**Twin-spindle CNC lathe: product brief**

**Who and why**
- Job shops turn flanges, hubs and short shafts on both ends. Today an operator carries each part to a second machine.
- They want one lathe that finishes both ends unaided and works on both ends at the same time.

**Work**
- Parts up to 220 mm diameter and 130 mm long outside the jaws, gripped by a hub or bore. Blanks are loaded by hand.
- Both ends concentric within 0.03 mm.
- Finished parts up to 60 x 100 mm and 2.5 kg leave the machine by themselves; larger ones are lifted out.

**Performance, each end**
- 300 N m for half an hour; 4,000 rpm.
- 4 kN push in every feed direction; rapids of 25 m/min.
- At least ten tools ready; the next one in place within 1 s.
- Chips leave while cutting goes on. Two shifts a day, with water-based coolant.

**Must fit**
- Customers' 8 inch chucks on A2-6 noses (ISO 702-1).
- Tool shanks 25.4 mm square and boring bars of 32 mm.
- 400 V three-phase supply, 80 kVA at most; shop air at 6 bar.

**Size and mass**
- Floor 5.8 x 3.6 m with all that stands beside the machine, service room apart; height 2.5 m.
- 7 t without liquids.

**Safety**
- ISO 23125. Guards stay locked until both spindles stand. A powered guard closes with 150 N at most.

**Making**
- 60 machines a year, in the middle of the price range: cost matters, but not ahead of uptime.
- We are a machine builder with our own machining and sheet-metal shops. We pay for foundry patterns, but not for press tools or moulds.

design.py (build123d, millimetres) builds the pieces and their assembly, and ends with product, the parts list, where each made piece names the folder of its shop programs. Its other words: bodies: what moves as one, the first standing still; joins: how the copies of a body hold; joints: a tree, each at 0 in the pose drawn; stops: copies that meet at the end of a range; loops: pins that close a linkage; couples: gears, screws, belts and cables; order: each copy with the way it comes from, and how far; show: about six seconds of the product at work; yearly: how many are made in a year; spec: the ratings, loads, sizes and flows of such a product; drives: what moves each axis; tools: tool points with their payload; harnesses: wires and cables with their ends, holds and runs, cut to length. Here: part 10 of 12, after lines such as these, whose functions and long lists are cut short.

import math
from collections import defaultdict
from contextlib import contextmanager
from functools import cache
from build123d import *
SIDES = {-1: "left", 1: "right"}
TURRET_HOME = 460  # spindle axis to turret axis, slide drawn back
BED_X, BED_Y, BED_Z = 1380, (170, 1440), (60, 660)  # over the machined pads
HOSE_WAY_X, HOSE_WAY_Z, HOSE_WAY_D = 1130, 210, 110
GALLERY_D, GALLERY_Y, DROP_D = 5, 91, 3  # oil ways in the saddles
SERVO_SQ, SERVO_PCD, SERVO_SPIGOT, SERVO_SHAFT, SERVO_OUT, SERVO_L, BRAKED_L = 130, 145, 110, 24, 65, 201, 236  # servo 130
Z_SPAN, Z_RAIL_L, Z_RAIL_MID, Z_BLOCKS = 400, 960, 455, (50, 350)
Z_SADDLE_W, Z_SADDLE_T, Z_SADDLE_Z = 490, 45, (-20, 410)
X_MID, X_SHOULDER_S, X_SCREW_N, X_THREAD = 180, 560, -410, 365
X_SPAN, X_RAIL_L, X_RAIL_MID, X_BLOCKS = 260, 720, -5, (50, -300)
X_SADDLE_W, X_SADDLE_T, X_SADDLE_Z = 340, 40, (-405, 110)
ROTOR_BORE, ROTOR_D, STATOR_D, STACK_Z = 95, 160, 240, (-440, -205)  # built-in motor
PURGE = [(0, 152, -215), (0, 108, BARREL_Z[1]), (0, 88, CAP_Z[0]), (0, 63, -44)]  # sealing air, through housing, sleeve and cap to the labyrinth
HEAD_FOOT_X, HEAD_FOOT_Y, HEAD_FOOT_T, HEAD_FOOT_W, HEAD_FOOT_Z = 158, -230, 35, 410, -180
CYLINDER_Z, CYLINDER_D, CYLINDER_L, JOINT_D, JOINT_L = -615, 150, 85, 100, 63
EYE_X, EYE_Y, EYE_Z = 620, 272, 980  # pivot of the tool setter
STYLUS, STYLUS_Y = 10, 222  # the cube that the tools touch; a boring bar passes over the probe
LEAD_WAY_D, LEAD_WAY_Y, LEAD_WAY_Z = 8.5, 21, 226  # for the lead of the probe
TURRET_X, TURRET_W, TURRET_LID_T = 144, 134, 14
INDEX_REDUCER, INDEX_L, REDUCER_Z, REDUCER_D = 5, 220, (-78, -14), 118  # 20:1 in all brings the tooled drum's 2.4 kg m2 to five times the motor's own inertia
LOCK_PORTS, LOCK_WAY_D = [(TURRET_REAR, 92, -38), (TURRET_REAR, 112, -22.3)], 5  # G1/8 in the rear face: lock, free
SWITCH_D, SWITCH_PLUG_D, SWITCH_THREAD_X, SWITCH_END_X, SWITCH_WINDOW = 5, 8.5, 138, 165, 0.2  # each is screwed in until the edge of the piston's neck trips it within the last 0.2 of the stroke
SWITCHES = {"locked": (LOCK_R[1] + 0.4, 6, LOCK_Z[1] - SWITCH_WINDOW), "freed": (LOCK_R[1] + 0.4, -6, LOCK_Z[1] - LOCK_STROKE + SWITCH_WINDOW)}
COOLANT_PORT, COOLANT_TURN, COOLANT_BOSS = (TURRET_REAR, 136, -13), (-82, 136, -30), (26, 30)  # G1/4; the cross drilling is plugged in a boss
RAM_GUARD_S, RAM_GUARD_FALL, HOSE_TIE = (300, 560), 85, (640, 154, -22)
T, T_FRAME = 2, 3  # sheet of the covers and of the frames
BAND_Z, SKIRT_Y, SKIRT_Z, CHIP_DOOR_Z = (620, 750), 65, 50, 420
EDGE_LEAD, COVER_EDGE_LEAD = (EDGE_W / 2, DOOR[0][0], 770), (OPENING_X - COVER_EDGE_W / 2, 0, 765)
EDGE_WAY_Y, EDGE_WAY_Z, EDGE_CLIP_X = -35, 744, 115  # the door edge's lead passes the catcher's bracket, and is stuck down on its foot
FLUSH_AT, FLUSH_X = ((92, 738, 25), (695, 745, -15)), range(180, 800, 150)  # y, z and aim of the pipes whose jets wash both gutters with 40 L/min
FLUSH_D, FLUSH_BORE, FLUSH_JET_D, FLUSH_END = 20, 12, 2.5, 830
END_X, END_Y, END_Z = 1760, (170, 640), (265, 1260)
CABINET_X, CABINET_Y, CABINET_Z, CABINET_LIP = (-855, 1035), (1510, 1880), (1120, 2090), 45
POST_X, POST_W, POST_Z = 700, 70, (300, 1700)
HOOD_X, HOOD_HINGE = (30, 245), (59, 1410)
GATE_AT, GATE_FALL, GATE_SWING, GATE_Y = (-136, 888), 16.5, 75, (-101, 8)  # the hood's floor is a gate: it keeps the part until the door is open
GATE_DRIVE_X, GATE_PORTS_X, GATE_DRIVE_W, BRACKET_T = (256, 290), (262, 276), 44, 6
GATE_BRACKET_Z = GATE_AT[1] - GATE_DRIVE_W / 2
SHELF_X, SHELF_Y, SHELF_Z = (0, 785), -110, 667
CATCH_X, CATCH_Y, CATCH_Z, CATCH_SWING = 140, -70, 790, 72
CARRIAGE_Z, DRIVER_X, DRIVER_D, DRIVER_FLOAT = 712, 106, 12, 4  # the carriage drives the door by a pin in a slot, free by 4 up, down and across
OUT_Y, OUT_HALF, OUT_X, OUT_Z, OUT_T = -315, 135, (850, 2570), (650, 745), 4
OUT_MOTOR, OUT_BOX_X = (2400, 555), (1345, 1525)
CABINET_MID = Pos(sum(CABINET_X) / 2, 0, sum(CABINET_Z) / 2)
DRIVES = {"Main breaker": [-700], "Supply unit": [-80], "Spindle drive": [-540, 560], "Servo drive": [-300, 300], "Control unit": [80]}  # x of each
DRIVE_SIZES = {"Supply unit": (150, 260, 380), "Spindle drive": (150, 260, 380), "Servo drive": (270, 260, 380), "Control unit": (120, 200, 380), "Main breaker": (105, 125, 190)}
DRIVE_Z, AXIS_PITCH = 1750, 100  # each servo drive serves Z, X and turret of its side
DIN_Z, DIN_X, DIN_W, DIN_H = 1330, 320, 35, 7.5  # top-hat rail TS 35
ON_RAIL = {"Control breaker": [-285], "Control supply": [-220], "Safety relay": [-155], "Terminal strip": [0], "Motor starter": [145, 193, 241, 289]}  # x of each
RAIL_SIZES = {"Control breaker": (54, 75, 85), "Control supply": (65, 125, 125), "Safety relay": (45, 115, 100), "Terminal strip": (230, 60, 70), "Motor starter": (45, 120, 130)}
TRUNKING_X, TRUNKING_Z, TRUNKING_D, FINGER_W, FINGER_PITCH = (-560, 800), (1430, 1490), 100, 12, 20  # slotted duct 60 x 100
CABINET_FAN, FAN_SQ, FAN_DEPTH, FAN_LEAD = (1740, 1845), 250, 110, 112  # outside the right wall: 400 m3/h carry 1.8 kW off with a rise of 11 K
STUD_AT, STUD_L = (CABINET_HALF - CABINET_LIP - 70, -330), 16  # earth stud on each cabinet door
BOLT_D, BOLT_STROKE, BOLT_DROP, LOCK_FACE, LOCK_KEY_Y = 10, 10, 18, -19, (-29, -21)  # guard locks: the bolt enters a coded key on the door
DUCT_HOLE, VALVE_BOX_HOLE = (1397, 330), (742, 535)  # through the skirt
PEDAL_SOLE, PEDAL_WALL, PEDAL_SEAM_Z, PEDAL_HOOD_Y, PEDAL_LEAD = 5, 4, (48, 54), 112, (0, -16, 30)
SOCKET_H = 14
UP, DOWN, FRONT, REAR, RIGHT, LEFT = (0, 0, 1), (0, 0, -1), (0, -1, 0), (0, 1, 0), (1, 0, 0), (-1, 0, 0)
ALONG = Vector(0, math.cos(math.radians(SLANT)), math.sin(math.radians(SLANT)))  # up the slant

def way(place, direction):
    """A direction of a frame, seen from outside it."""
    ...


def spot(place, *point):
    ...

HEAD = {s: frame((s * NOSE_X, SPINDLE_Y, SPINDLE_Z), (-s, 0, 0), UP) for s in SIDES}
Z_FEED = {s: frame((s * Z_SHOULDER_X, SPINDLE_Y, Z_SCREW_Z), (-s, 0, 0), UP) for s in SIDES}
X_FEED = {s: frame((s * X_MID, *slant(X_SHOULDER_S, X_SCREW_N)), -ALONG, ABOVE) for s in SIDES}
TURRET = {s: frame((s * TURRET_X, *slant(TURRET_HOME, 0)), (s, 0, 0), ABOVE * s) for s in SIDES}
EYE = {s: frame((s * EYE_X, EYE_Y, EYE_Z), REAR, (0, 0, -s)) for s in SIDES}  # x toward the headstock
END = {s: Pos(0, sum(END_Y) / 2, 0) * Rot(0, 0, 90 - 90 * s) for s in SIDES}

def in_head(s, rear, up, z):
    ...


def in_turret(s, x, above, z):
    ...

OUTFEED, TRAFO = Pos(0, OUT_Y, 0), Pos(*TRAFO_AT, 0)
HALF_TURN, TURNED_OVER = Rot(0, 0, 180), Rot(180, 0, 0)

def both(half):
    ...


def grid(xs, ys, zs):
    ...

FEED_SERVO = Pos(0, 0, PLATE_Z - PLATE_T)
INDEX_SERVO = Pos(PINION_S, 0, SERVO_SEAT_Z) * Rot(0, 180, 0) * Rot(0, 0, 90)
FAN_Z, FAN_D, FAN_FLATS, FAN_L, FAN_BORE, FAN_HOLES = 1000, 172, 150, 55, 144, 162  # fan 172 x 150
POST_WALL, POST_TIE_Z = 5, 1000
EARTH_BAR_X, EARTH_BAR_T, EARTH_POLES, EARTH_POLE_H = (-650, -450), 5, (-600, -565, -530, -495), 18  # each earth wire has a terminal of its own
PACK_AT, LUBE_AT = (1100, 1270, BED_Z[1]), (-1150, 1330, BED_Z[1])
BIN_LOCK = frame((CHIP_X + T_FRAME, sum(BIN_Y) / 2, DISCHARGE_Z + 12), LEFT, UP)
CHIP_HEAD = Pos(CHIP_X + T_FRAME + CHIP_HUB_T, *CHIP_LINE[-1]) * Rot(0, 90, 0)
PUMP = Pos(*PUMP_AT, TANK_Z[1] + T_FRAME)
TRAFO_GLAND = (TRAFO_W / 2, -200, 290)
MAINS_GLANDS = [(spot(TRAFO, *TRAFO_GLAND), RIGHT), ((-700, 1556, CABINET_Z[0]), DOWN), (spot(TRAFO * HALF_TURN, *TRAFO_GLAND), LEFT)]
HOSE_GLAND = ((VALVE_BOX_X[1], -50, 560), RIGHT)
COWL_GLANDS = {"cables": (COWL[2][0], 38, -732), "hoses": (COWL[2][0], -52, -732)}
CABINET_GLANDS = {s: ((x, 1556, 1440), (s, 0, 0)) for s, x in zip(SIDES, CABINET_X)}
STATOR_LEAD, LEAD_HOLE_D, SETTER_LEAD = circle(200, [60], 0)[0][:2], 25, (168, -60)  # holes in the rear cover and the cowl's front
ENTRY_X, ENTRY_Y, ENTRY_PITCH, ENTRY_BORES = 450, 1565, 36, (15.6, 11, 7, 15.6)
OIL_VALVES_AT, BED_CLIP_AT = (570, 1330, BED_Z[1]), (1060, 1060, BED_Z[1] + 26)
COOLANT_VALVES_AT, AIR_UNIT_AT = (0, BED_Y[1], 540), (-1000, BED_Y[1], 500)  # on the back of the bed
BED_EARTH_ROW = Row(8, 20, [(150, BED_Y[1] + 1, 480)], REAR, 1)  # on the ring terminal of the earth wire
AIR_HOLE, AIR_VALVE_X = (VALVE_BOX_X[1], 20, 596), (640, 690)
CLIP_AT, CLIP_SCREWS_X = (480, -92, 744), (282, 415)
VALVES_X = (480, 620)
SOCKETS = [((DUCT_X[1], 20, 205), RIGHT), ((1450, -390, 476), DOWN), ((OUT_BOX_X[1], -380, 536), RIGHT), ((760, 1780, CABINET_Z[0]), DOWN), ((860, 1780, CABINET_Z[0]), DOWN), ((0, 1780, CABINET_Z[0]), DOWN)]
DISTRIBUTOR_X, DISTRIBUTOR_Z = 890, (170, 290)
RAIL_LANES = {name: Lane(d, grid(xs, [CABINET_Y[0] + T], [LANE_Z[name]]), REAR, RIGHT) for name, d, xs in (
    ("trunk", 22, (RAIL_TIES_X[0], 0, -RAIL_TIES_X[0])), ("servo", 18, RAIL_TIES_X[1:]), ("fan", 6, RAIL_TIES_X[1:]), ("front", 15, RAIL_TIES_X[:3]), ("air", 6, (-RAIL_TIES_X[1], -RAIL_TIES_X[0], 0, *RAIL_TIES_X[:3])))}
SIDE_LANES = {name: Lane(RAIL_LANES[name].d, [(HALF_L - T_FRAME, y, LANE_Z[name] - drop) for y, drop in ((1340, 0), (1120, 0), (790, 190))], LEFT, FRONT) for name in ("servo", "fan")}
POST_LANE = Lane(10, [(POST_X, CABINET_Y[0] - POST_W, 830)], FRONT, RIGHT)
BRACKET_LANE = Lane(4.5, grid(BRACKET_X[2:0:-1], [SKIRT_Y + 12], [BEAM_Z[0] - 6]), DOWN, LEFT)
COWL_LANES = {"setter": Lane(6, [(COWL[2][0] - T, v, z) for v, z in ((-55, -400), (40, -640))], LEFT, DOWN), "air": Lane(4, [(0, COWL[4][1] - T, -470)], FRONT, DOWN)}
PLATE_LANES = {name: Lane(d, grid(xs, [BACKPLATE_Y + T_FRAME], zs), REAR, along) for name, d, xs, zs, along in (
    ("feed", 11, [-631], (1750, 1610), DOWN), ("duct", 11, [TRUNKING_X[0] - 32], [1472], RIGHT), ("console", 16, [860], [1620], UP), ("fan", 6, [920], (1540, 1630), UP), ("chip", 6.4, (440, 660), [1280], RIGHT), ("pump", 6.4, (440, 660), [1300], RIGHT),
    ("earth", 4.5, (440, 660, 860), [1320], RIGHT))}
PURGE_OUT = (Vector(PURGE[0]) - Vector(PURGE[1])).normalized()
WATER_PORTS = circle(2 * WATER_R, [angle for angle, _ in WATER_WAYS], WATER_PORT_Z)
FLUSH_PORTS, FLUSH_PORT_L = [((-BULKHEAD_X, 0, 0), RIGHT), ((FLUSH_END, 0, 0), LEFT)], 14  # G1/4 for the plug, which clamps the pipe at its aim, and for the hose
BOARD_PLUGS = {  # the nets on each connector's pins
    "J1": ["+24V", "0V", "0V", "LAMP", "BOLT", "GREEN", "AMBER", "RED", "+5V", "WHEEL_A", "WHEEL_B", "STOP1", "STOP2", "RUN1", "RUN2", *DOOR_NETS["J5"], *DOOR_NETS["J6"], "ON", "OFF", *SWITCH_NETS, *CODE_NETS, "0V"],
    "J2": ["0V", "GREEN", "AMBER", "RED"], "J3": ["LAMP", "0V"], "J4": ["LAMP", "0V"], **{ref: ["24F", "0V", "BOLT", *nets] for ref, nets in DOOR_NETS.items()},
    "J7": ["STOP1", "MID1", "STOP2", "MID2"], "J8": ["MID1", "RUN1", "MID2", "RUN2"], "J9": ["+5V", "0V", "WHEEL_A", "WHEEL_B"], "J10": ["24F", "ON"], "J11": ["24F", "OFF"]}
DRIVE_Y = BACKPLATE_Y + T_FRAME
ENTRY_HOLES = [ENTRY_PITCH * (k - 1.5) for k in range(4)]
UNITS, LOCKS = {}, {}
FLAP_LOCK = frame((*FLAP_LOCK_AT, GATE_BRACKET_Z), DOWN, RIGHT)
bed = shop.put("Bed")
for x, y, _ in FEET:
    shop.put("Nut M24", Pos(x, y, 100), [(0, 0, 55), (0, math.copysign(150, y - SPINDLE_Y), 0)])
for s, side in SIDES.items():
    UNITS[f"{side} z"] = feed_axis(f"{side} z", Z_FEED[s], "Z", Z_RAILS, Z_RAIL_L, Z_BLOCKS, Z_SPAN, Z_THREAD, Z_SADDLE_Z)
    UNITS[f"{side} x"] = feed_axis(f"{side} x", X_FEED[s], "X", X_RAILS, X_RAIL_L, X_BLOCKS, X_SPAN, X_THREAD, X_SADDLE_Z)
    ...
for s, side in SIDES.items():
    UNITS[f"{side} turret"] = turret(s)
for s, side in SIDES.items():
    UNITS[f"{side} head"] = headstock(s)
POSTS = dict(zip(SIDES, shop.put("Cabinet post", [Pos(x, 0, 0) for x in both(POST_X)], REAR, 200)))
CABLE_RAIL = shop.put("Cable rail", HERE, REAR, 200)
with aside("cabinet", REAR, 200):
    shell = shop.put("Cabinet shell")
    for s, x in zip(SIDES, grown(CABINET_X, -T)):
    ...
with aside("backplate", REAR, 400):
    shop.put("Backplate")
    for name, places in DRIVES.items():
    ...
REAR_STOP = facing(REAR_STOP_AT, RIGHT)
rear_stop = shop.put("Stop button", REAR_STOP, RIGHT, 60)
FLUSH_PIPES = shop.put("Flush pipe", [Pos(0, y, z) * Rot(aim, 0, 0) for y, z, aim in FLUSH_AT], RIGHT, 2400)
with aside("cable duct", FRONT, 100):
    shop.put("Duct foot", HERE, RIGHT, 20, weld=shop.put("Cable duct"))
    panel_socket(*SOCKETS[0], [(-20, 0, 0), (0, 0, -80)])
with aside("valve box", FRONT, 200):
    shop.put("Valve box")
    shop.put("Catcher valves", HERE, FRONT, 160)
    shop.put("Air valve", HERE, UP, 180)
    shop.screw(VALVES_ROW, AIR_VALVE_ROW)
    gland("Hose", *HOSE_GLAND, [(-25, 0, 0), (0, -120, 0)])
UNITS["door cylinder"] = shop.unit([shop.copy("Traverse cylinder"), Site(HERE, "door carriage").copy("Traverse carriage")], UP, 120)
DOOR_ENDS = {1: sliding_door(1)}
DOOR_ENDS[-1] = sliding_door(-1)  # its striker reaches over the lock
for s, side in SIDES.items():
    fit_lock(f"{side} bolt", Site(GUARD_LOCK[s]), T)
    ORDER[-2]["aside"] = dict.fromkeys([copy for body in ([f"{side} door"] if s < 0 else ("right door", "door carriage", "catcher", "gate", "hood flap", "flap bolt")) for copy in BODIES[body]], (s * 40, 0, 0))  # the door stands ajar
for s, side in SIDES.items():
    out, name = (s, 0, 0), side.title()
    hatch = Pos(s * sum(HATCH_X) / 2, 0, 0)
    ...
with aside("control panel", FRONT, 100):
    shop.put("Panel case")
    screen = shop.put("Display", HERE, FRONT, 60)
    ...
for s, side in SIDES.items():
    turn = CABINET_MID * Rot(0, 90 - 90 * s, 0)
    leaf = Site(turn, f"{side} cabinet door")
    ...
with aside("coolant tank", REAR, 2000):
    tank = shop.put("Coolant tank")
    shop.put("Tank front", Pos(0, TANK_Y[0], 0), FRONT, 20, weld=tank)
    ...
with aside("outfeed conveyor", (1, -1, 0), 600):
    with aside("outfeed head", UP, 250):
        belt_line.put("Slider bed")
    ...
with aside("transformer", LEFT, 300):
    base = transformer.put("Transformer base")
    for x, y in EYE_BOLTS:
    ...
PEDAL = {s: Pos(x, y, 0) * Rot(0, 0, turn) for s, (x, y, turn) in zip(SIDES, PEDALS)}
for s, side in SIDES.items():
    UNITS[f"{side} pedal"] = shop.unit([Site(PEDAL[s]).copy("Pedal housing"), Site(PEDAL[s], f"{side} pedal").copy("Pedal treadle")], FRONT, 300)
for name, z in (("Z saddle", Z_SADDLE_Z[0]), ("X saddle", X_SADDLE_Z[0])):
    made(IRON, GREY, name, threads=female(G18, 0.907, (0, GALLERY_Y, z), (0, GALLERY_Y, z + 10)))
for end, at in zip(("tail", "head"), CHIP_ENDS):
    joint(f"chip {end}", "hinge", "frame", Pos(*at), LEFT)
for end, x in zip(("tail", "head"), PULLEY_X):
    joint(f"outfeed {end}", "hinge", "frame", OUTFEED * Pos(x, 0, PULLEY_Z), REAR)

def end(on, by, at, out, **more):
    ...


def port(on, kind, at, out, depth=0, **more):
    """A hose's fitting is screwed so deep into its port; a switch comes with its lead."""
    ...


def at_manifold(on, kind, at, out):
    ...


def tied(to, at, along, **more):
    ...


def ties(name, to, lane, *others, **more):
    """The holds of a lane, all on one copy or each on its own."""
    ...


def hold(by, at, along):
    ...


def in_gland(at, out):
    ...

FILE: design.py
def plug(k):
    at, out = SOCKETS[k]
    return end(UNITS[at], "M12 power 4", Vector(at) + Vector(out) * SOCKET_H, out)


def at_drive(name, k, by, y, x=0, out=DOWN, **more):
    """Terminals below or above, x from the unit's middle."""
    return end(f"{name}-{k + 1}", by, (DRIVES[name][k] + x, y, DRIVE_Z + out[2] * (DRIVE_SIZES[name][2] / 2 - 20)), out, **more)


def fork(at, toward):
    return {"at": tuple(at), "along": tuple((Vector(toward) - Vector(at)).normalized())}


def servo_ends(motor, place, length, s, axis):
    """axis: 0 for Z, 1 for X, 2 for the turret."""
    power, encoder = [spot(place, 0, SERVO_SQ / 2 + 18, z) for z in (-length / 2, 42 - length)]
    k, x = (s + 1) // 2, s * (1 - axis) * AXIS_PITCH
    return {"power": end(motor, "M23 6", power, way(place, REAR)), "encoder": end(motor, "M17 8", encoder, way(place, REAR)),
            "output": at_drive("Servo drive", k, "screw", 1675, x), "feedback": at_drive("Servo drive", k, "D-sub 9", 1720, x, fitted_in_place=True)}


def harness(name, ends, holds, runs, cables, after=None):
    """Runs are lists of stations and points, or (cover or further words, list); their lengths come from CUT_LENGTHS."""
    lengths, laid = iter(CUT_LENGTHS.get(name, ())), []
    for run in runs:
        words, stations = run if isinstance(run, tuple) else ({}, run)
        via = [item for station in stations[:-1] for item in ([station, next(lengths, 0)] if isinstance(station, str) else [station])] + stations[-1:]
        laid.append({"via": via, **({"cover": words} if isinstance(words, str) else words)} if words else via)
    made_up = [{"kind": kind, "d": d, "from": a, "to": b, **({"cores": cores(ends[a]["ref"], amps)} if "ref" in ends[a] else {"amps": amps} if amps else {})} for (kind, d, amps), a, b in cables]
    HARNESSES.append({"name": name, "ends": ends, "holds": holds, "runs": laid, "cables": made_up, **({"after": after} if after else {})})


def link(name, kind, start, points, finish, after="@backplate", holds=None):
    """A single cable or hose."""
    harness(name, {"start": start, "finish": finish}, holds or {}, [["start", *points, "finish"]], [(kind, "start", "finish")], after)


def in_trunking(start, finish, level):
    """The corners of a way along the duct, so high above its lower wall."""
    return [(x, y, TRUNKING_Z[0] + level) for x, y, *_ in (start, finish)]


def ducted(name, kind, start, level, finish):
    """A cable that is dressed into the duct."""
    harness(name, {"start": start, "finish": finish}, {}, [(DUCTED, ["start", *in_trunking(start["at"], finish["at"], level), "finish"])], [(kind, "start", "finish")], "@backplate")


def cores(ref, amps):
    colours = ("brown", "blue", "black", "white", "green", "yellow", "grey", "pink", "red", "violet")
    loads = {"+24V": 0.5, "0V": 0.8, "LAMP": 0.8, "BOLT": 0.4, "+5V": 0.08}  # amps; the rest are signals
    return [[net, str(pin), str(pin), colours[(pin - 1) % len(colours)], min(amps, loads.get(net, 0.05))] for pin, net in enumerate(BOARD_PLUGS[ref], 1)]


def at_board(ref, **more):
    return {"board": "Switch board-1", "ref": ref, "keyed": "a label with the socket's number", **more}


def at_rail(name, out, x=0, k=0, deep=60):
    _, d, h = RAIL_SIZES[name]
    return end(f"{name}-{k + 1}", "screw", (ON_RAIL[name][k] + x, DRIVE_Y + min(d - 28, deep), DIN_Z + out[2] * h / 2), out)


def behind_socket(k):
    at, out = SOCKETS[k]
    return end(UNITS[at], "solder", Vector(at) - Vector(out) * 12, -Vector(out))


# Supplies: 400 V 95 A from the building to the transformer; from it 200 V 188 A to the main breaker. That feeds the supply unit (107 A), whose DC link (283 V) goes to the servo and spindle drives,
# and the control breaker (25 A), which feeds the 24 V 20 A supply and, over the terminal strip, the four motor starters, the lubricator, both spindle fans and the cabinet fan. The earth core ends on the earth bar; the bed and both cabinet doors have earth wires of their own.
# Each spindle motor (48 A) and its encoder reach their spindle drive, and the setter motor a 24 V output, through the head's conduit. Each servo (14 A, on X with its brake; 6 A on the turrets) and its encoder reach their servo drive.
# The starters feed the oil pump directly, and outfeed, chip conveyor and coolant pump through sockets. The control unit runs the drives over its bus, and all 24 V inputs and outputs over the terminal strip:
# oil valves (with the switches of chuck and turret lock), coolant valves and air switch; through the distributors the pedals, door valves and catcher valves (with the flap's lock);
# through the switch board the selectors, buttons, handwheel, tower, lamps and guard locks. The panel's stop buttons lie in series on two channels of the safety relay; the rear one, each of the four guard locks and both safety edges have inputs of their own.
# The relay drops the supply unit's contactor and the starters, the conveyor's also while the bin is unlocked, and an edge turns the right door back.
# Oil (35 bar) goes from the hydraulic unit through the bed to the reducing valves in the gauge block, back to the oil valves of both sides, on to chucks and turret locks, and returns. Oil also swings the catcher and the gate.
# Way oil goes from the lubricator to a metering junction on each saddle, sealing air (from the air unit) to each spindle's labyrinth, and coolant from the pump through a valve to each turret and straight to both flush pipes. Air (2.5 bar) moves the right door and pins the left one.
# Water (6 L/min a side, from a chiller of 3 kW that stands apart and is left out) goes from the quick couplings on the oil valves round each stator and back; a flow switch stops that spindle without it.
MAINS, SPINDLE_CABLE, SERVO_CABLE, ENCODER_CABLE = ("4x120 flexible rubber cable", 53, 188), ("4x16 screened chain cable", 19, 48), ("4x2.5 screened chain cable", 11, 14), ("8x0.25 screened chain cable", 7, 0.2)
SIGNAL_CABLE, MOTOR_CABLE, OIL_HOSE, AIR_HOSE = ("4x0.5 flex cable", 6, 1), ("4x0.75 cable", 6.4, 1.5), ("black microbore oil hose, 250 bar", 6, 0), ("black PU air hose", 6, 0)
TRUNK_HOSE, DRAIN_HOSE, WAY_OIL_HOSE, PURGE_HOSE = ("black oil hose DN6, 100 bar", 10, 0), ("PU drain hose", 6, 0), ("nylon hose for way oil", 4, 0), ("black PU air hose", 4, 0)
COOLANT_HOSE, SWITCH_CABLE, THIN_PAIR_CABLE = ("braided coolant hose", 13, 0), ("4x0.25 flex cable", 4.5, 0.1), ("2x0.25 flex cable", 4, 0.4)
BRANCH_CABLE, PUMP_CABLE, FAN_CABLE, FIELD_CABLE = ("4x4 flexible cable", 11, 18), ("4x1.5 flexible cable", 8, 7), ("3x0.75 flexible cable", 6, 0.3), ("12x0.5 flex cable", 8.5, 1.3)
LINK_CABLE, BUS_CABLE, EARTH_CABLE, PAIR_CABLE = ("2x25 flexible cable", 18, 65), ("Cat6", 6, 0.1), ("1x35 flexible cable, green-yellow", 11, 0), ("2x0.5 flex cable", 4.5, 0.5)
BOND_CABLE, BED_EARTH_CABLE, CHUCK_HOSE = ("1x4 flexible cable, green-yellow", 4.5, 0), ("1x16 flexible cable, green-yellow", 8, 0), ("oil hose DN4, 200 bar", 8, 0)
LOCK_CABLE, COIL_CABLE, WATER_HOSE = ("6x0.25 flex cable", 5, 0.3), ("8x0.25 flex cable", 5.5, 1), ("PU water hose 8x6", 8, 0)
FLUSH_HOSE, EDGE_CABLE = ("black rubber coolant hose", 16, 0), ("2x0.25 flex cable", 3.5, 0.1)
CUT_LENGTHS = {
    "Mains": [250, 2030, 585], "Left pedal": [1095], "Left z servo": [185, 205, 260, 405, 230, 300, 330, 340, 550, 515, 500], "Left turret power": [1190, 585],
    "Left turret encoder": [1215, 555], "Left head": [410, 325, 440, 275, 395, 60, 1365, 490, 485, 1190], "Right pedal": [1150],
    "Right z servo": [185, 205, 265, 405, 230, 330, 330, 340, 550, 515, 500], "Right turret power": [1200, 590], "Right turret encoder": [1195, 575],
    "Right head": [430, 325, 435, 275, 395, 60, 1290, 615, 635, 1235],
    "Trunk hoses": [535, 535, 540, 270, 265, 265, 265, 270, 180, 170, 165, 165, 180, 170, 165, 150, 155, 175, 190, 150, 1660, 615, 285, 340, 340, 185], "Way oil supply": [455],
    "Sealing air supply": [505], "Coolant supply": [1420], "Outfeed supply": [720], "Outfeed motor": [925], "Coolant pump": [930], "Chip motor": [1125], "Front flush hose": [2780], "Rear flush hose": [1730],
    "Catcher hoses": [105, 105, 105, 105, 77, 110, 62, 720, 260, 265, 315, 300, 275, 378, 150], "Door hose 1": [310], "Door hose 2": [310], "Building supply": [250, 140], "Supply feed": [850],
    "Control feed": [290, 145, 175, 392], "Left servo link": [245], "Left spindle link": [255], "Left spindle bus": [125], "Right servo link": [400], "Right spindle link": [265],
    "Right spindle bus": [145], "Right servo bus": [135], "Supply bus": [150], "Left servo bus": [125], "Earth": [390], "Strip earth": [620], "Left door earth": [540], "Cabinet fan": [1016, 93, 295],
    "Right door earth": [405, 230, 210, 540], "Supply input": [134], "Branch supply": [285], "Control voltage": [256], "Stop channels": [123], "Line contactor": [205],
    "Inputs and outputs": [190], "Control power": [230], "Starter feed 1": [170], "Starter feed 2": [240], "Starter feed 3": [296], "Starter feed 4": [353], "Chip socket": [245, 230, 355],
    "Pump socket": [205, 230, 415], "Left field": [112, 115, 115, 120, 76, 505, 405, 305, 360, 340, 330, 300, 230, 405, 920, 405, 485],
    "Right field": [112, 115, 135, 76, 505, 405, 305, 360, 340, 330, 300, 230, 405, 920, 490], "Coolant valves": [112, 112, 76, 335, 205, 375], "Front services": [112, 220, 76, 710, 300, 340, 1770, 440, 575],
    "Left distributor": [510, 1260, 510], "Catcher coils": [565], "Door coils": [515], "Catcher oil": [590], "Catcher return": [605], "Door air": [370, 300, 340, 340, 300, 340, 2460],
    "Bin lock": [1290], "Bin socket": [310], "Cover edge": [705], "Rear stop": [1311], "Door lock hose": [1025], "Outfeed box": [90], "Console": [744, 634, 365, 480, 700, 330, 275, 260, 400, 270, 360, 270, 660, 575],
    "Console left": [80, 100, 125, 250, 255, 120, 270, 270, 295, 200, 190, 315, 275], "Keyboard": [170], "Right lamp": [295], "Right guard lock": [155], "Right stop": [74], "Handwheel": [76],
    **{f"{side} {name}": lengths for side in ("Left", "Right") for name, lengths in {
        "x servo": [190, 205, 385, 510, 495], "head hoses": [120, 115, 120, 140, 275, 420, 325, 410, 515, 50, 680, 385, 205, 215, 225, 220, 240, 245, 205, 215],
        "turret hoses": [250, 175, 570, 585, 575, 1255, 97, 200, 205, 195, 205, 245], "coolant hose": [2410], "z way oil 1": [225], "z way oil 2": [225], "x way oil 1": [155], "x way oil 2": [155],
        "probe lead": [407]}.items()},
}
HARNESSES, DUCTED, FRAMED = [], {"in": trunking, "dressed": True}, "Right side frame-1"
harness("Mains", {"core": end("Transformer core-1", "lead", spot(TRAFO, 60, *TRAFO_GLAND[1:]), RIGHT), "breaker": at_drive("Main breaker", 0, "screw", DRIVE_Y + 45)},
        {name: in_gland(*place) for name, place in zip(("transformer", "cabinet"), MAINS_GLANDS)},
        [["core", "transformer"], ["transformer", (-1735, 1105, 240), (-1620, 1170, 290), (-1540, 1330, 330), (-1450, 1460, 335), (-1300, 1540, 345), (-900, 1564, 450), (-720, 1564, 800), "cabinet"], ["cabinet", "breaker"]], [(MAINS, "core", "breaker")])
PEDAL_WAYS = {-1: [(-336, -370), (-530, -308), (-718, -131), (-850, 30)], 1: [(875, -448), (1008, -440), (1130, -296), (1051, -153), (926, -35)]}
SERVO_WAYS = {"z": [(1490, 560, 420), (1432, 700, 450)], "x": [(250, 1560, 830), (370, 1565, 880)],
              "turret": [(330, 1410, 1530), (450, 1450, 1380), (560, 1420, 1080), (520, 1470, 900)]}
HEAD_WAYS = {"stator": [(-48, 92, -570), (-20, 100, -670), (60, 70, -728)], "encoder": [(15, 152, -600), (50, 130, -680), (90, 75, -725)],
             "setter": [(-212, -45, -165), (-170, -60, -235), "wall 1", "wall 2", (-60, 85, -745), (60, 62, -750)]}

for k, (s, side) in enumerate(SIDES.items()):
    head, tools, name = UNITS[f"{side} head"], UNITS[f"{side} turret"], side.title()
    cowl = f"Cowl-{k + 1}"  # its ties are looped in on the bench
    harness(f"{name} pedal", {"pedal": end(UNITS[f"{side} pedal"][0], "lead", spot(PEDAL[s], *PEDAL_LEAD), way(PEDAL[s], FRONT)),
                              "box": end(f"Distributor-{k + 1}", "M12 4", (s * DISTRIBUTOR_X, BED_Y[0] - 10, DISTRIBUTOR_Z[0]), DOWN, after=f"Distributor-{k + 1}")},
            {}, [("conduit 10", ["pedal", *[(x, y, 8) for x, y in PEDAL_WAYS[s]], "box"])], [(SIGNAL_CABLE, "pedal", "box")])
    entry = [hold("Cable entry-1", (s * ENTRY_X + u, ENTRY_Y, CABINET_Z[0] - 8.5), UP) for u in ENTRY_HOLES]
    for n, (axis, feed, length, bore) in enumerate((("z", Z_FEED[s], SERVO_L, 3 * k), ("x", X_FEED[s], BRAKED_L, 3 - 3 * k))):
        points = [(s * x, y, z) for x, y, z in SERVO_WAYS[axis]]
        along = dict(reversed({**ties("rail", CABLE_RAIL, RAIL_LANES["servo"].side(s)), **ties("frame", f"{name} side frame-1", SIDE_LANES["servo"].side(s))}.items())) if axis == "z" else {}
        harness(f"{name} {axis} servo", servo_ends(UNITS[f"{side} {axis}"]["motor"][0], feed * FEED_SERVO * HALF_TURN, length, s, n), {"fork": fork(*points[:2]), **along, "entry": entry[bore]},
                [["power", "fork"], ["encoder", "fork"], ("ties", ["fork", *points[1:], *along, "entry"]), ["entry", "output"], ["entry", "feedback"]], [(SERVO_CABLE, "output", "power"), (ENCODER_CABLE, "feedback", "encoder")], FRAMED)
    ends = servo_ends(tools["motor"][0], TURRET[s] * INDEX_SERVO, INDEX_L, s, 2)
    for n, (cable, a, b) in enumerate(((SERVO_CABLE, "output", "power"), (ENCODER_CABLE, "feedback", "encoder"))):
        harness(f"{name} turret {b}", {a: ends[a], b: ends[b]}, {"entry": entry[n + 1]}, [[b, *[(s * (x + 40 * n), y - 15 * n, z) for x, y, z in SERVO_WAYS["turret"]], "entry", a]], [(cable, a, b)], "@backplate")
    tail, wall = (s, 0, 0), CABINET_GLANDS[s][0]
    harness(f"{name} head", {"stator": end(head["motor"][0], "lead", in_head(s, -STATOR_LEAD[0], STATOR_LEAD[1], STACK_Z[0] - 34), tail), "encoder": end(head["encoder"], "M12 8", in_head(s, 0, 80, -555), UP),
                             "setter": end(head["setter"][0], "M12 4", spot(EYE[s], 38, 0, -135), tail), "output": at_drive("Spindle drive", k, "screw", 1675), "feedback": at_drive("Spindle drive", k, "D-sub 9", 1720, fitted_in_place=True),
                             "control": at_drive("Control unit", 0, "pluggable 5.08 4", 1660 + 25 * k, fitted_in_place=True)},
            {"fork": fork(in_head(s, 135, *COWL_GLANDS["cables"][1:]), in_head(s, *COWL_GLANDS["cables"])), "cowl": in_gland(in_head(s, *COWL_GLANDS["cables"]), REAR), "cabinet": in_gland(*CABINET_GLANDS[s]),
             **ties("wall", cowl, COWL_LANES["setter"].side(s).at(HEAD[s]), after=cowl)},
            [*[[start, *[p if isinstance(p, str) else in_head(s, *p) for p in points], "fork"] for start, points in HEAD_WAYS.items()], ["fork", "cowl"],
             ("conduit 30", ["cowl", (s * 1357, 700, 1045), (s * 1350, 900, 1130), (s * 1300, 1250, 1400), (wall[0] + s * 230, 1500, 1450), "cabinet"]), ["cabinet", (wall[0] - s * 220, 1670, 1410), "output"], ["cabinet", (wall[0] - s * 150, 1680, 1390), "feedback"],
             ["cabinet", (wall[0] - s * 150, 1690, 1380), (s * 250, 1790, 1350), "control"]], [(SPINDLE_CABLE, "output", "stator"), (ENCODER_CABLE, "feedback", "encoder"), (SIGNAL_CABLE, "control", "setter")], "@backplate")
    x, y, z = s * OIL_VALVES_AT[0], *OIL_VALVES_AT[1:]
    valves, saddle = f"Oil valves-{k + 1}", UNITS[f"{side} z"]
    lines = {"shut": (CHUCK_HOSE, head["joint"], (JOINT_D / 2, 0, -722), REAR, []), "open": (CHUCK_HOSE, head["joint"], (JOINT_D / 2, 0, -738), REAR, []), "drain": (DRAIN_HOSE, head["joint"], (JOINT_D / 2, 0, -754), REAR, []),
             "switches": (SWITCH_CABLE, head["joint"], (35, 0, -773), REAR, []), "air": (PURGE_HOSE, head["housing"], PURGE[0], way(HEAD[s], PURGE_OUT), [(0, 172, -300), "roof 1", (95, 105, -580), (105, -10, -690)]),
             "way oil": (WAY_OIL_HOSE, saddle["junction"], (0, HEAD_FOOT_Y - 24, -629), tail, [(25, -254, -675), (75, -200, -715), (95, -100, -730)]),
             "rear water": (WATER_HOSE, head["housing"], WATER_PORTS[0], tail, [(95, 100, -570), (100, -20, -670)]), "front water": (WATER_HOSE, head["housing"], WATER_PORTS[1], tail, [(-50, 135, -560), (60, 110, -620), (92, -10, -700)])}
    screwed_in = {"air": 9, "rear water": 13, "front water": 13}
    harness(f"{name} head hoses", {**{line: port(on, kind, in_head(s, *at), out, **({"depth": screwed_in[line], "after": f"@{side} headstock"} if line in screwed_in else {})) for line, (kind, on, at, out, _) in lines.items()},
                                   **{f"{line} valve": at_manifold(valves, kind, (x + s * (40 - 16 * (n % 6)), y - 50, z + 35 + 22 * (n // 6)), FRONT) for n, (line, (kind, *_)) in enumerate(lines.items())}},
            {"fork": fork(in_head(s, 145, *COWL_GLANDS["hoses"][1:]), in_head(s, *COWL_GLANDS["hoses"])), "cowl": in_gland(in_head(s, *COWL_GLANDS["hoses"]), REAR), "clip": hold(f"Bed clip-{k + 1}", (s * BED_CLIP_AT[0], *BED_CLIP_AT[1:]), REAR),
             "fan": fork((s * 720, 1130, z + 30), (x, y - 100, z + 30)), **ties("roof", cowl, COWL_LANES["air"].at(HEAD[s]), after=cowl)},
            [*[[line, *[p if isinstance(p, str) else in_head(s, *p) for p in points], "fork"] for line, (*_, points) in lines.items()], ["fork", "cowl"], ("conduit 30", ["cowl", (s * 1320, 770, 920), (s * 1110, 880, 730), "clip"]),
             ("spiral", ["clip", (s * 1010, 1108, z + 30), (s * 820, 1105, z + 30), "fan"]), *[["fan", f"{line} valve"] for line in lines]], [(kind, f"{line} valve", line) for line, (kind, *_) in lines.items()], "@backplate")
    housing = tools["lock"][0]
    lines = {"lock": (TRUNK_HOSE, housing, LOCK_PORTS[0], []), "free": (TRUNK_HOSE, housing, LOCK_PORTS[1], []),
             **{state: (SWITCH_CABLE, switch, (SWITCH_END_X + 4, u, v), [(290, u, -8), (310 - u / 2, u + 2, -6), (324 - u / 2, u + 18, 10), (324 - u / 2, 62, 24), (365, 92 + u / 2, 20), (490, 100 + u / 2, 8), (570, 135, -10)])
                for (state, (_, u, v)), switch in zip(SWITCHES.items(), tools["switches"])},
             "way oil": (WAY_OIL_HOSE, UNITS[f"{side} x"]["junction"], (X_SHOULDER_S - TURRET_HOME - X_SADDLE_Z[0] + 24, X_SCREW_N + GALLERY_Y, X_MID - TURRET_X), [(562, -285, 30), (545, -120, 5), (545, 80, -15), (585, 145, -22)])}
    harness(f"{name} turret hoses", {**{line: port(on, kind, in_turret(s, *at), ALONG, 10 * (at in LOCK_PORTS)) for line, (kind, on, at, _) in lines.items()},
                                     **{f"{line} valve": at_manifold(valves, kind, (x + s * (40 - 20 * n), y + 32, z + 90), UP) for n, (line, (kind, *_)) in enumerate(lines.items())}},
            {"fork": tied(f"{name} ram guard-1", in_turret(s, *HOSE_TIE), ALONG), "post": tied(POSTS[s], (s * POST_X, CABINET_Y[0] - POST_W - 11, POST_TIE_Z), UP), "fan": fork((s * 670, 1412, 915), (s * POST_X, 1432, POST_TIE_Z))},
            [*[[line, *[in_turret(s, *p) for p in points], "fork"] for line, (*_, points) in lines.items()], ("spiral", ["fork", (s * 230, 1400, 1760), (s * 480, 1400, 1700), (s * 670, 1400, 1300), "post"]), ("spiral", ["post", "fan"]),
             *[["fan", f"{line} valve"] for line in lines]], [(kind, f"{line} valve", line) for line, (kind, *_) in lines.items()], "@backplate")
    harness(f"{name} coolant hose", {"port": port(housing, COOLANT_HOSE, in_turret(s, *COOLANT_PORT), ALONG, 13), "valve": end("Coolant valves-1", "fitting", Vector(COOLANT_VALVES_AT) + Vector(s * 55, 25, 0), tail)}, {},
            [["port", (s * 190, 1310, 1775), (s * 500, 1300, 1790), (s * 740, 1290, 1350), (s * 480, 1300, 900), (s * 410, 1440, 720), (s * 300, 1470, 555), "valve"]], [(COOLANT_HOSE, "valve", "port")], "@backplate")
    for axis, feed, span, rear in (("z", Z_FEED[s], Z_SPAN, Z_SADDLE_Z[0]), ("x", X_FEED[s], X_SPAN, X_SADDLE_Z[0])):
        for n, hand in enumerate(SIDES):
            harness(f"{name} {axis} way oil {n + 1}", {"junction": end(UNITS[f"{side} {axis}"]["junction"], "fitting", spot(feed, hand * 16, GALLERY_Y, rear - 14), way(feed, (hand, 0, 0))),
                                                        "gallery": port(UNITS[f"{side} {axis}"]["saddle"], WAY_OIL_HOSE, spot(feed, hand * span / 2, GALLERY_Y, rear), way(feed, DOWN), 10)}, {},
                    [["junction", spot(feed, hand * (span / 2 - 35), GALLERY_Y, rear - 38), "gallery"]], [(WAY_OIL_HOSE, "junction", "gallery")], UNITS[f"{side} {axis}"]["junction"])
    arm = Pos(s * EYE_X, EYE_Y, EYE_Z)
    harness(f"{name} probe lead", {"probe": end(f"Setter probe-{k + 1}", "solder", spot(arm, 0, STYLUS_Y - 9.5, LEAD_WAY_Z), FRONT), "shaft": end(head["setter"][1], "lead", spot(arm, 2.5, LEAD_WAY_Y, 8), UP)}, {},
            [["probe", spot(arm, 0, 45, LEAD_WAY_Z), spot(arm, 0, LEAD_WAY_Y, LEAD_WAY_Z - 24), "shaft"]], [(("2x0.14 flex cable", 3, 0.02), "probe", "shaft")], f"Setter arm-{k + 1}")


def at_valves(s, n):
    """The nth port in the back of one side's valves."""
    x, y, z = OIL_VALVES_AT
    return end(f"Oil valves-{(s + 3) // 2}", "fitting", (s * (x - 36 + 24 * (n % 4)), y + 50, z + 28 + 34 * (n // 4)), REAR)


TRUNK_ENDS = {**{f"pack {n}": end("Hydraulic unit-1", "fitting", Vector(PACK_AT) + Vector(80 + 30 * n, 60, 308), REAR) for n in range(3)},
              **{f"gauges {n}": end("Gauge block-1", "fitting", (HOSE_WAY_X + 22 * (n - 2), BED_Y[0] - 21, 310), DOWN) for n in range(5)},
              **{f"right {n}": at_valves(1, n) for n in range(7)}, **{f"left {n}": at_valves(-1, n) for n in range(5)}}
TRUNK_LINES = [(TRUNK_HOSE, "pack 0", "gauges 0"), (TRUNK_HOSE, "gauges 1", "pack 1"), (TRUNK_HOSE, "gauges 2", "right 0"), (TRUNK_HOSE, "gauges 3", "left 0"), (TRUNK_HOSE, "gauges 4", "right 1"),  # supply, return, two chucks, locks
               (TRUNK_HOSE, "right 2", "left 1"), (TRUNK_HOSE, "left 2", "right 3"), (TRUNK_HOSE, "right 4", "pack 2"), (WAY_OIL_HOSE, "left 3", "right 5"), (PURGE_HOSE, "left 4", "right 6")]  # locks, returns, way oil, air
along = ties("rail", CABLE_RAIL, RAIL_LANES["trunk"])
harness("Trunk hoses", TRUNK_ENDS,
        {**along, "gauges": fork((HOSE_WAY_X, 300, HOSE_WAY_Z - 15), (HOSE_WAY_X, 400, HOSE_WAY_Z - 15)), "pack": fork((1120, 1560, 620), (1100, 1560, 720)), "right": fork((600, 1535, 700), (500, 1530, 690)), "left": fork((-500, 1515, 700), (-580, 1475, 715))},
        [*[[name, *([(e["at"][0], 135, 235)] if name.startswith("gauges") else [(1190, 1500, 930)] if name.startswith("pack") else []), name.split()[0]] for name, e in TRUNK_ENDS.items()],
         ("ties", ["gauges", (HOSE_WAY_X, 1400, HOSE_WAY_Z - 15), (HOSE_WAY_X, 1550, 330), "pack"]), ("ties", ["pack", (1000, 1555, 750), (760, 1548, 712), "right"]), ("ties", ["right", *along, "left"])], TRUNK_LINES, "@backplate")
for name, kind, source, points, n in (("Way oil supply", WAY_OIL_HOSE, end("Lubricator-1", "fitting", Vector(LUBE_AT) + Vector(85, 0, 40), RIGHT), [], 0),
                                      ("Sealing air supply", PURGE_HOSE, end("Air unit-1", "fitting", Vector(AIR_UNIT_AT) + Vector(55, 30, 0), RIGHT), [(-860, 1475, 580), (-820, 1440, 710), (-740, 1375, 730)], 1)):
    harness(name, {"source": source, "valves": end("Oil valves-1", "fitting", (-OIL_VALVES_AT[0] - 58, OIL_VALVES_AT[1] + 30 * n, BED_Z[1] + 40 + 25 * n), LEFT)}, {}, [["source", *points, "valves"]], [(kind, "source", "valves")], "@backplate")
harness("Coolant supply", {"pump": end("Coolant pump-1", "fitting", spot(PUMP, 85, 0, 28), RIGHT), "valves": end("Coolant valves-1", "fitting", Vector(COOLANT_VALVES_AT) + Vector(0, 25, -25), DOWN)}, {},
        [["pump", (915, 1920, 225), (820, 1720, 250), (480, 1560, 300), (110, 1480, 350), "valves"]], [(("braided coolant hose", 22, 0), "pump", "valves")])
FLUSH_WAYS = {"Front": [(860, 1700, 230), (1090, 1560, 190), (HOSE_WAY_X - 30, 1380, HOSE_WAY_Z - 20), (HOSE_WAY_X - 30, 260, HOSE_WAY_Z - 20), (1030, 105, 165), (900, 88, 230), (885, 88, 450), (945, 92, 640)],
              "Rear": [(760, 1720, 330), (810, 1570, 500), (810, 1470, 540), (810, 1440, 700), (830, 1200, 760), (970, 850, 750)]}
for (name, points), pipe, x, (y, z, _) in zip(FLUSH_WAYS.items(), FLUSH_PIPES, (20, -20), FLUSH_AT):
    link(f"{name} flush hose", FLUSH_HOSE, end("Coolant pump-1", "fitting", spot(PUMP, x, -85, 28), FRONT), points, port(pipe, FLUSH_HOSE, (FLUSH_END, y, z), RIGHT, FLUSH_PORT_L), FRAMED)
harness("Outfeed supply", {"duct": plug(0), "box": plug(1)}, {}, [["duct", (1600, -30, 180), (1600, -230, 190), (1490, -350, 300), "box"]], [(("red 4x0.75 cable", 6.4, 0.4), "duct", "box")])
harness("Outfeed motor", {"box": plug(2), "motor": end(UNITS["outfeed"][0], "lead", (OUT_MOTOR[0] - 25, OUT_Y, OUT_MOTOR[1] - 60), LEFT)}, {},
        [["box", (1780, -350, 400), (2050, -260, 490), (2170, -245, 520), "motor"]], [(MOTOR_CABLE, "box", "motor")])
harness("Chip motor", {"socket": plug(3), "motor": end(UNITS["chip conveyor"][0], "lead", spot(CHIP_HEAD, 256, -70, 72), DOWN)}, {}, [["socket", (700, 1850, 750), (480, 2300, 470), "motor"]], [(MOTOR_CABLE, "socket", "motor")])
link("Bin lock", SIGNAL_CABLE, plug(5), [(120, 1900, 760), (400, 2150, 640), (430, 2420, 580)], end(LOCKS["bin bolt"][1][0], "lead", spot(BIN_LOCK, 0, 15, -BOLT_DROP), UP), None)
link("Bin socket", SIGNAL_CABLE, at_rail("Safety relay", DOWN, 10), [], behind_socket(5))
terminal = at_rail("Safety relay", UP, 0, deep=30)
harness("Rear stop", {"relay": terminal, "button": end(rear_stop, "screw", spot(REAR_STOP, 0, 0, -38), LEFT)}, {},
        [(DUCTED, ["relay", *in_trunking(terminal["at"], (TRUNKING_X[1], DRIVE_Y + 50), 48), "button"])], [(SWITCH_CABLE, "relay", "button")], "@backplate")
harness("Coolant pump", {"socket": plug(4), "motor": end("Coolant pump-1", "lead", spot(PUMP, 40, 82, 150), RIGHT)}, {}, [["socket", (860, 1850, 600), (850, 2040, 370), "motor"]], [(MOTOR_CABLE, "socket", "motor")])
VANE_PORTS = [*[(UNITS["catcher"][0], (HOOD_X[1] - 9, CATCH_Y, CATCH_Z + u), RIGHT, []) for u in both(8)],
              *[(UNITS["gate"][0], (x, GATE_AT[0] - 15, GATE_BRACKET_Z), DOWN, [(x - 4, -120, 812), (x + 4, -78, 795), (350, -80, 752)]) for x in GATE_PORTS_X]]
along = {"foot": {**hold("tape", (EDGE_CLIP_X, EDGE_WAY_Y, CARRIAGE_Z + BRACKET_T + EDGE_CABLE[1] / 2), LEFT), "on": "Catcher bracket-1"}}
harness("Catcher hoses", {**{f"valve {n}": end("Catcher valves-1", "fitting", Vector(VALVES_X[1], *HOSE_GLAND[0][1:]) + Vector(at), RIGHT, after="@valve box") for n, at in enumerate(grid([0], both(8), (-4, 12)))},
                          "input": end("Catcher valves-1", "M8 6", (VALVES_X[1], HOSE_GLAND[0][1], HOSE_GLAND[0][2] - 22), RIGHT, after="@valve box", fitted_in_place=True), "flap": end(LOCKS["flap bolt"][1][0], "lead", spot(FLAP_LOCK, 0, 0, 12), DOWN),
                          **{f"vane {n}": end(on, "fitting", at, out) for n, (on, at, out, _) in enumerate(VANE_PORTS)},
                          "edge": end("Door edge-1", "screw", EDGE_LEAD, FRONT), "edge input": end("Catcher valves-1", "screw", (VALVES_X[1], HOSE_GLAND[0][1] + 18, HOSE_GLAND[0][2] - 22), RIGHT, after="@valve box")},
        {"fork": fork((720, *HOSE_GLAND[0][1:]), HOSE_GLAND[0]), "gland": in_gland(*HOSE_GLAND), "clip": hold("Hose clip-1", CLIP_AT, RIGHT), **along},
        [*[[f"valve {n}", "fork"] for n in range(4)], ["input", "fork"], ["edge input", "fork"], ["fork", "gland"], ("conduit 20", ["gland", (890, -70, 650), "clip"]), *[["clip", *points, f"vane {n}"] for n, (*_, points) in enumerate(VANE_PORTS)], ["clip", "flap"],
         ["clip", (400, -80, 738), (HOOD_X[1] + 20, EDGE_WAY_Y, EDGE_WAY_Z), (HOOD_X[1] - 12, EDGE_WAY_Y, EDGE_WAY_Z), *along, (75, -26, 745), (45, -8, 770), "edge"]],
        [*[(OIL_HOSE, f"valve {n}", f"vane {n}") for n in range(4)], (LOCK_CABLE, "input", "flap"), (EDGE_CABLE, "edge input", "edge")], "@right door")
for n, u in enumerate(both(6)):
    harness(f"Door hose {n + 1}", {"valve": end("Air valve-1", "fitting", (AIR_VALVE_X[1], AIR_HOLE[1] + u, AIR_HOLE[2]), RIGHT, after="@valve box"), "port": end("Traverse cylinder-1", "fitting", (SHELF_X[1] - 10, CATCH_Y + 8 + u, SHELF_Z + 14), RIGHT)},
            {}, [["valve", (790, AIR_HOLE[1] + u, AIR_HOLE[2]), (850, -25 + u, 630), "port"]], [(AIR_HOSE, "valve", "port")], "Traverse cylinder-1")

# in the cabinet
harness("Building supply", {"core": end("Transformer core-1", "lead", spot(TRAFO * HALF_TURN, 60, *TRAFO_GLAND[1:]), LEFT), "building": {"by": "open", "at": tuple(Vector(MAINS_GLANDS[2][0]) + Vector(LEFT) * 150), "out": RIGHT}},
        {"gland": in_gland(*MAINS_GLANDS[2])}, [["core", "gland"], ["gland", "building"]], [((*MAINS[:2], 95), "building", "core")])
link("Supply feed", ("3x50 flexible cable", 28, 107), at_drive("Main breaker", 0, "screw", 1590, -15, UP), [(-690, 1595, 1985), (-560, 1605, 2040), (-230, 1605, 2040)], at_drive("Supply unit", 0, "screw", 1605, -30, UP))
along, terminal = {**ties("plate", "Backplate-1", PLATE_LANES["feed"], after="Backplate-1"), **ties("duct", "Backplate-1", PLATE_LANES["duct"])}, at_rail("Control breaker", UP)
harness("Control feed", {"main": at_drive("Main breaker", 0, "screw", 1640, 35, UP), "control": terminal}, along,
        [["main", (-648, 1592, 1905), *along], (DUCTED, ["duct 1", *in_trunking((TRUNKING_X[0] + 25, DRIVE_Y + 30), terminal["at"], 42), "control"])], [(BRANCH_CABLE, "main", "control")], "@backplate")
for k, (s, side) in enumerate(SIDES.items()):
    name, y = side.title(), 1700 + 60 * k
    link(f"{name} servo link", LINK_CABLE, at_drive("Supply unit", 0, "screw", y, 30 - 30 * k, UP), [], at_drive("Servo drive", k, "screw", y, -s * AXIS_PITCH, UP))
    link(f"{name} spindle link", LINK_CABLE, at_drive("Servo drive", k, "screw", y, s * AXIS_PITCH, UP), [], at_drive("Spindle drive", k, "screw", y, 0, UP))
    link(f"{name} spindle bus", BUS_CABLE, at_drive("Servo drive", k, "RJ45", 1765, s * 120), [], at_drive("Spindle drive", k, "RJ45", 1765, -s * 40))
link("Right servo bus", BUS_CABLE, at_drive("Control unit", 0, "RJ45", 1700, 40), [], at_drive("Servo drive", 1, "RJ45", 1765, -120))
link("Supply bus", BUS_CABLE, at_drive("Control unit", 0, "RJ45", 1700, -40), [], at_drive("Supply unit", 0, "RJ45", 1765, 40))
link("Left servo bus", BUS_CABLE, at_drive("Supply unit", 0, "RJ45", 1765, -20), [], at_drive("Servo drive", 0, "RJ45", 1765, 120))
poles = [end("Earth bar-1", "screw", (x, DRIVE_Y + EARTH_POLE_H, DIN_Z), REAR) for x in EARTH_POLES]
link("Earth", EARTH_CABLE, at_drive("Main breaker", 0, "screw", 1640, 40), [(-650, 1610, 1480)], poles[0])
link("Strip earth", EARTH_CABLE, poles[2], [(-470, 1620, 1230), (-200, 1600, 1170)], at_rail("Terminal strip", DOWN, -105))
studs, along = [end(f"Earth stud-{k + 1}", "screw", spot(CABINET_MID, s * STUD_AT[0], CABINET_Y[1] - T - STUD_L, STUD_AT[1]), FRONT) for k, s in enumerate(SIDES)], ties("plate", "Backplate-1", PLATE_LANES["earth"])
link("Left door earth", BOND_CABLE, poles[1], [], studs[0])
link("Right door earth", BOND_CABLE, at_rail("Terminal strip", DOWN, 105, deep=20), [(220, 1555, 1235), *along], studs[1], holds=along)
link("Supply input", ("3x1.5 flexible cable", 7.5, 3), at_rail("Control breaker", DOWN, -14), [], at_rail("Control supply", DOWN))
link("Branch supply", BRANCH_CABLE, at_rail("Control breaker", DOWN, 12), [(-190, 1580, 1205)], at_rail("Terminal strip", DOWN, -88))
ducted("Control voltage", ("2x2.5 flexible cable", 8, 16), at_rail("Control supply", UP), 26, at_rail("Terminal strip", UP, -90))
link("Stop channels", ("8x0.5 flex cable", 7, 0.2), at_rail("Terminal strip", UP, -105), [], at_rail("Safety relay", UP, -10))
link("Line contactor", PAIR_CABLE, at_rail("Safety relay", UP, 10, deep=80), [(-106, DRIVE_Y + 80, TRUNKING_Z[1])], at_drive("Supply unit", 0, "pluggable 5.08 2", DRIVE_Y + 80, -20))
link("Inputs and outputs", ("50x0.25 flex cable", 13, 0.5), at_rail("Terminal strip", UP, 30), [], at_drive("Control unit", 0, "D-sub 50", 1572, -22))
link("Control power", ("2x1.5 flexible cable", 7, 4.6), at_rail("Terminal strip", UP, 45, deep=20), [], at_drive("Control unit", 0, "pluggable 5.08 2", 1562, 40))
for k in range(len(ON_RAIL["Motor starter"])):
    lay, route = (ducted, 10 + 11 * k) if k else (link, [])
    lay(f"Starter feed {k + 1}", ("7x1.5 flexible cable", 9, 7), at_rail("Terminal strip", UP, 69 + 12 * k), route, at_rail("Motor starter", UP, 12, k, 80))
for k, name in ((2, "chip"), (3, "pump")):
    along = ties("plate", "Backplate-1", PLATE_LANES[name])
    link(f"{name.title()} socket", MOTOR_CABLE, at_rail("Motor starter", DOWN, 0, k), list(along), behind_socket(k + 1), holds=along)
along, terminal = ties("plate", "Backplate-1", PLATE_LANES["fan"]), at_rail("Terminal strip", UP, 57, deep=20)
harness("Cabinet fan", {"terminal": terminal, "fan": end("Cabinet fan-1", "lead", (CABINET_X[1] - 10, CABINET_FAN[0], CABINET_FAN[1] - FAN_LEAD), LEFT)}, along,
        [(DUCTED, ["terminal", *in_trunking(terminal["at"], (PLATE_LANES["fan"].points[0].X, DRIVE_Y + 12), 10), "plate 1"]), [*along, "fan"]], [(FAN_CABLE, "terminal", "fan")], "@backplate")

# from the cabinet to the machine
FIELD_HOLDS = [hold("Cable entry-1", (x, ENTRY_Y, CABINET_Z[0] - 8.5), UP) for x in ENTRY_HOLES]
FAN_WAY = [(1438, 700, 435), (1490, 595, 440), (1620, 590, 700), (1680, 500, 960)]

for k, (s, side) in enumerate(SIDES.items()):
    x, post = ENTRY_HOLES[3 * k], ties("post", POSTS[s], POST_LANE.side(s))
    along = {**ties("rail", CABLE_RAIL, RAIL_LANES["fan"].side(s)), **ties("frame", f"{side.title()} side frame-1", SIDE_LANES["fan"].side(s))}
    lines = {"valves": (FIELD_CABLE, at_rail("Terminal strip", DOWN, s * 50), end(f"Oil valves-{k + 1}", "M23 12", (s * (OIL_VALVES_AT[0] - 58), OIL_VALVES_AT[1], BED_Z[1] + 60), (-s, 0, 0)), ["outside", (s * 420, 1450, 790)]),
             "fan": (FAN_CABLE, at_rail("Terminal strip", DOWN, s * 40), end(UNITS[f"{side} fan"], "screw", spot(END[s], END_X + 2, s * 60, FAN_Z), (-s, 0, 0)), ["outside", *along, *[(s * u, y, z) for u, y, z in FAN_WAY]])}
    if s < 0:
        lines["lubricator"] = (MOTOR_CABLE, at_rail("Terminal strip", DOWN, -30), end("Lubricator-1", "screw", Vector(LUBE_AT) + Vector(75, 0, 190), RIGHT), list(post))
        lines["air"] = (SWITCH_CABLE, at_rail("Terminal strip", DOWN, -22), end("Air unit-1", "M12 4", Vector(AIR_UNIT_AT) + Vector(-28, 31, 22), UP), list(post))
    else:
        lines["pump"] = (PUMP_CABLE, at_rail("Motor starter", DOWN), end("Hydraulic unit-1", "screw", Vector(PACK_AT) + Vector(-120, -110, 390), LEFT), [*post, (830, 1300, 930)])
    harness(f"{side.title()} field", {**{f"{line} terminal": start for line, (_, start, _, _) in lines.items()}, **{line: finish for line, (_, _, finish, _) in lines.items()}},
            {"inside": fork((x, ENTRY_Y, 1185), (x, ENTRY_Y, 1100)), "entry": FIELD_HOLDS[3 * k], "outside": fork((s * 330, 1545, 800), (s * 430, 1530, 790)), **along, **post},
            [*[[f"{line} terminal", "inside"] for line in lines], ["inside", "entry"], ("ties", ["entry", (s * 90, 1565, 900), "outside"]), ["outside", *post], *[[*points, line] for line, (*_, points) in lines.items()]],
            [(kind, f"{line} terminal", line) for line, (kind, *_) in lines.items()], FRAMED)
harness("Coolant valves", {"terminal": at_rail("Terminal strip", DOWN, -10), "valves": end("Coolant valves-1", "M12 4", Vector(COOLANT_VALVES_AT) + Vector(0, 30, 25), UP),
                           "earth": at_rail("Terminal strip", DOWN, 2), "bed": end(bed, "ring M8", BED_EARTH_ROW.points[0] - BED_EARTH_ROW.out * BED_EARTH_ROW.grip, UP, row=REAR)},
        {"inside": fork((ENTRY_HOLES[1], ENTRY_Y, 1185), (ENTRY_HOLES[1], ENTRY_Y, 1100)), "entry": FIELD_HOLDS[1], "outside": fork((0, 1485, 800), (5, 1472, 700))},
        [["terminal", "inside"], ["earth", "inside"], ["inside", "entry"], ("ties", ["entry", "outside"]), ["outside", "valves"], ["outside", (120, 1470, 630), "bed"]],
        [(SIGNAL_CABLE, "terminal", "valves"), (BED_EARTH_CABLE, "earth", "bed")], "@backplate")
THROUGH_BED = [(1060, 1548, 540), (HOSE_WAY_X, 1520, 290), (HOSE_WAY_X, 1380, HOSE_WAY_Z + 25)]
along = ties("rail", CABLE_RAIL, RAIL_LANES["front"])
harness("Front services", {"signals": at_rail("Terminal strip", DOWN, 14), "starter": at_rail("Motor starter", DOWN, 0, 1), "distributor": end("Distributor-2", "M17 12", (DISTRIBUTOR_X, BED_Y[0] - 10, DISTRIBUTOR_Z[1]), UP), "socket": behind_socket(0)},
        {"inside": fork((ENTRY_HOLES[2], ENTRY_Y, 1185), (ENTRY_HOLES[2], ENTRY_Y, 1100)), "entry": FIELD_HOLDS[2], **along, "front": fork((HOSE_WAY_X, 230, HOSE_WAY_Z + 25), (HOSE_WAY_X, 130, HOSE_WAY_Z + 25))},
        [["signals", "inside"], ["starter", "inside"], ["inside", "entry"], ("ties", ["entry", (60, 1560, 760), *along, *THROUGH_BED, "front"]), ["front", (1080, 120, 260), (980, 125, 390), "distributor"],
         ["front", (1200, 120, 260), (1370, 120, DUCT_HOLE[1]), (DUCT_HOLE[0], SKIRT_Y, DUCT_HOLE[1]), (1375, 25, 280), "socket"]], [(FIELD_CABLE, "signals", "distributor"), (MOTOR_CABLE, "starter", "socket")], "@backplate")


def at_distributor(k, x, z, pins=4):
    return end(f"Distributor-{k + 1}", f"M12 {pins}", ((2 * k - 1) * DISTRIBUTOR_X + x, BED_Y[0] - 28, z), FRONT, exit=UP)


def into_valve_box(u, v):
    x, z = VALVE_BOX_HOLE
    return [(x + u + 20, 120, z + v - 15), (x + u, SKIRT_Y, z + v)]


along = ties("bracket", "Beam bracket-3", BRACKET_LANE, "Beam bracket-2")
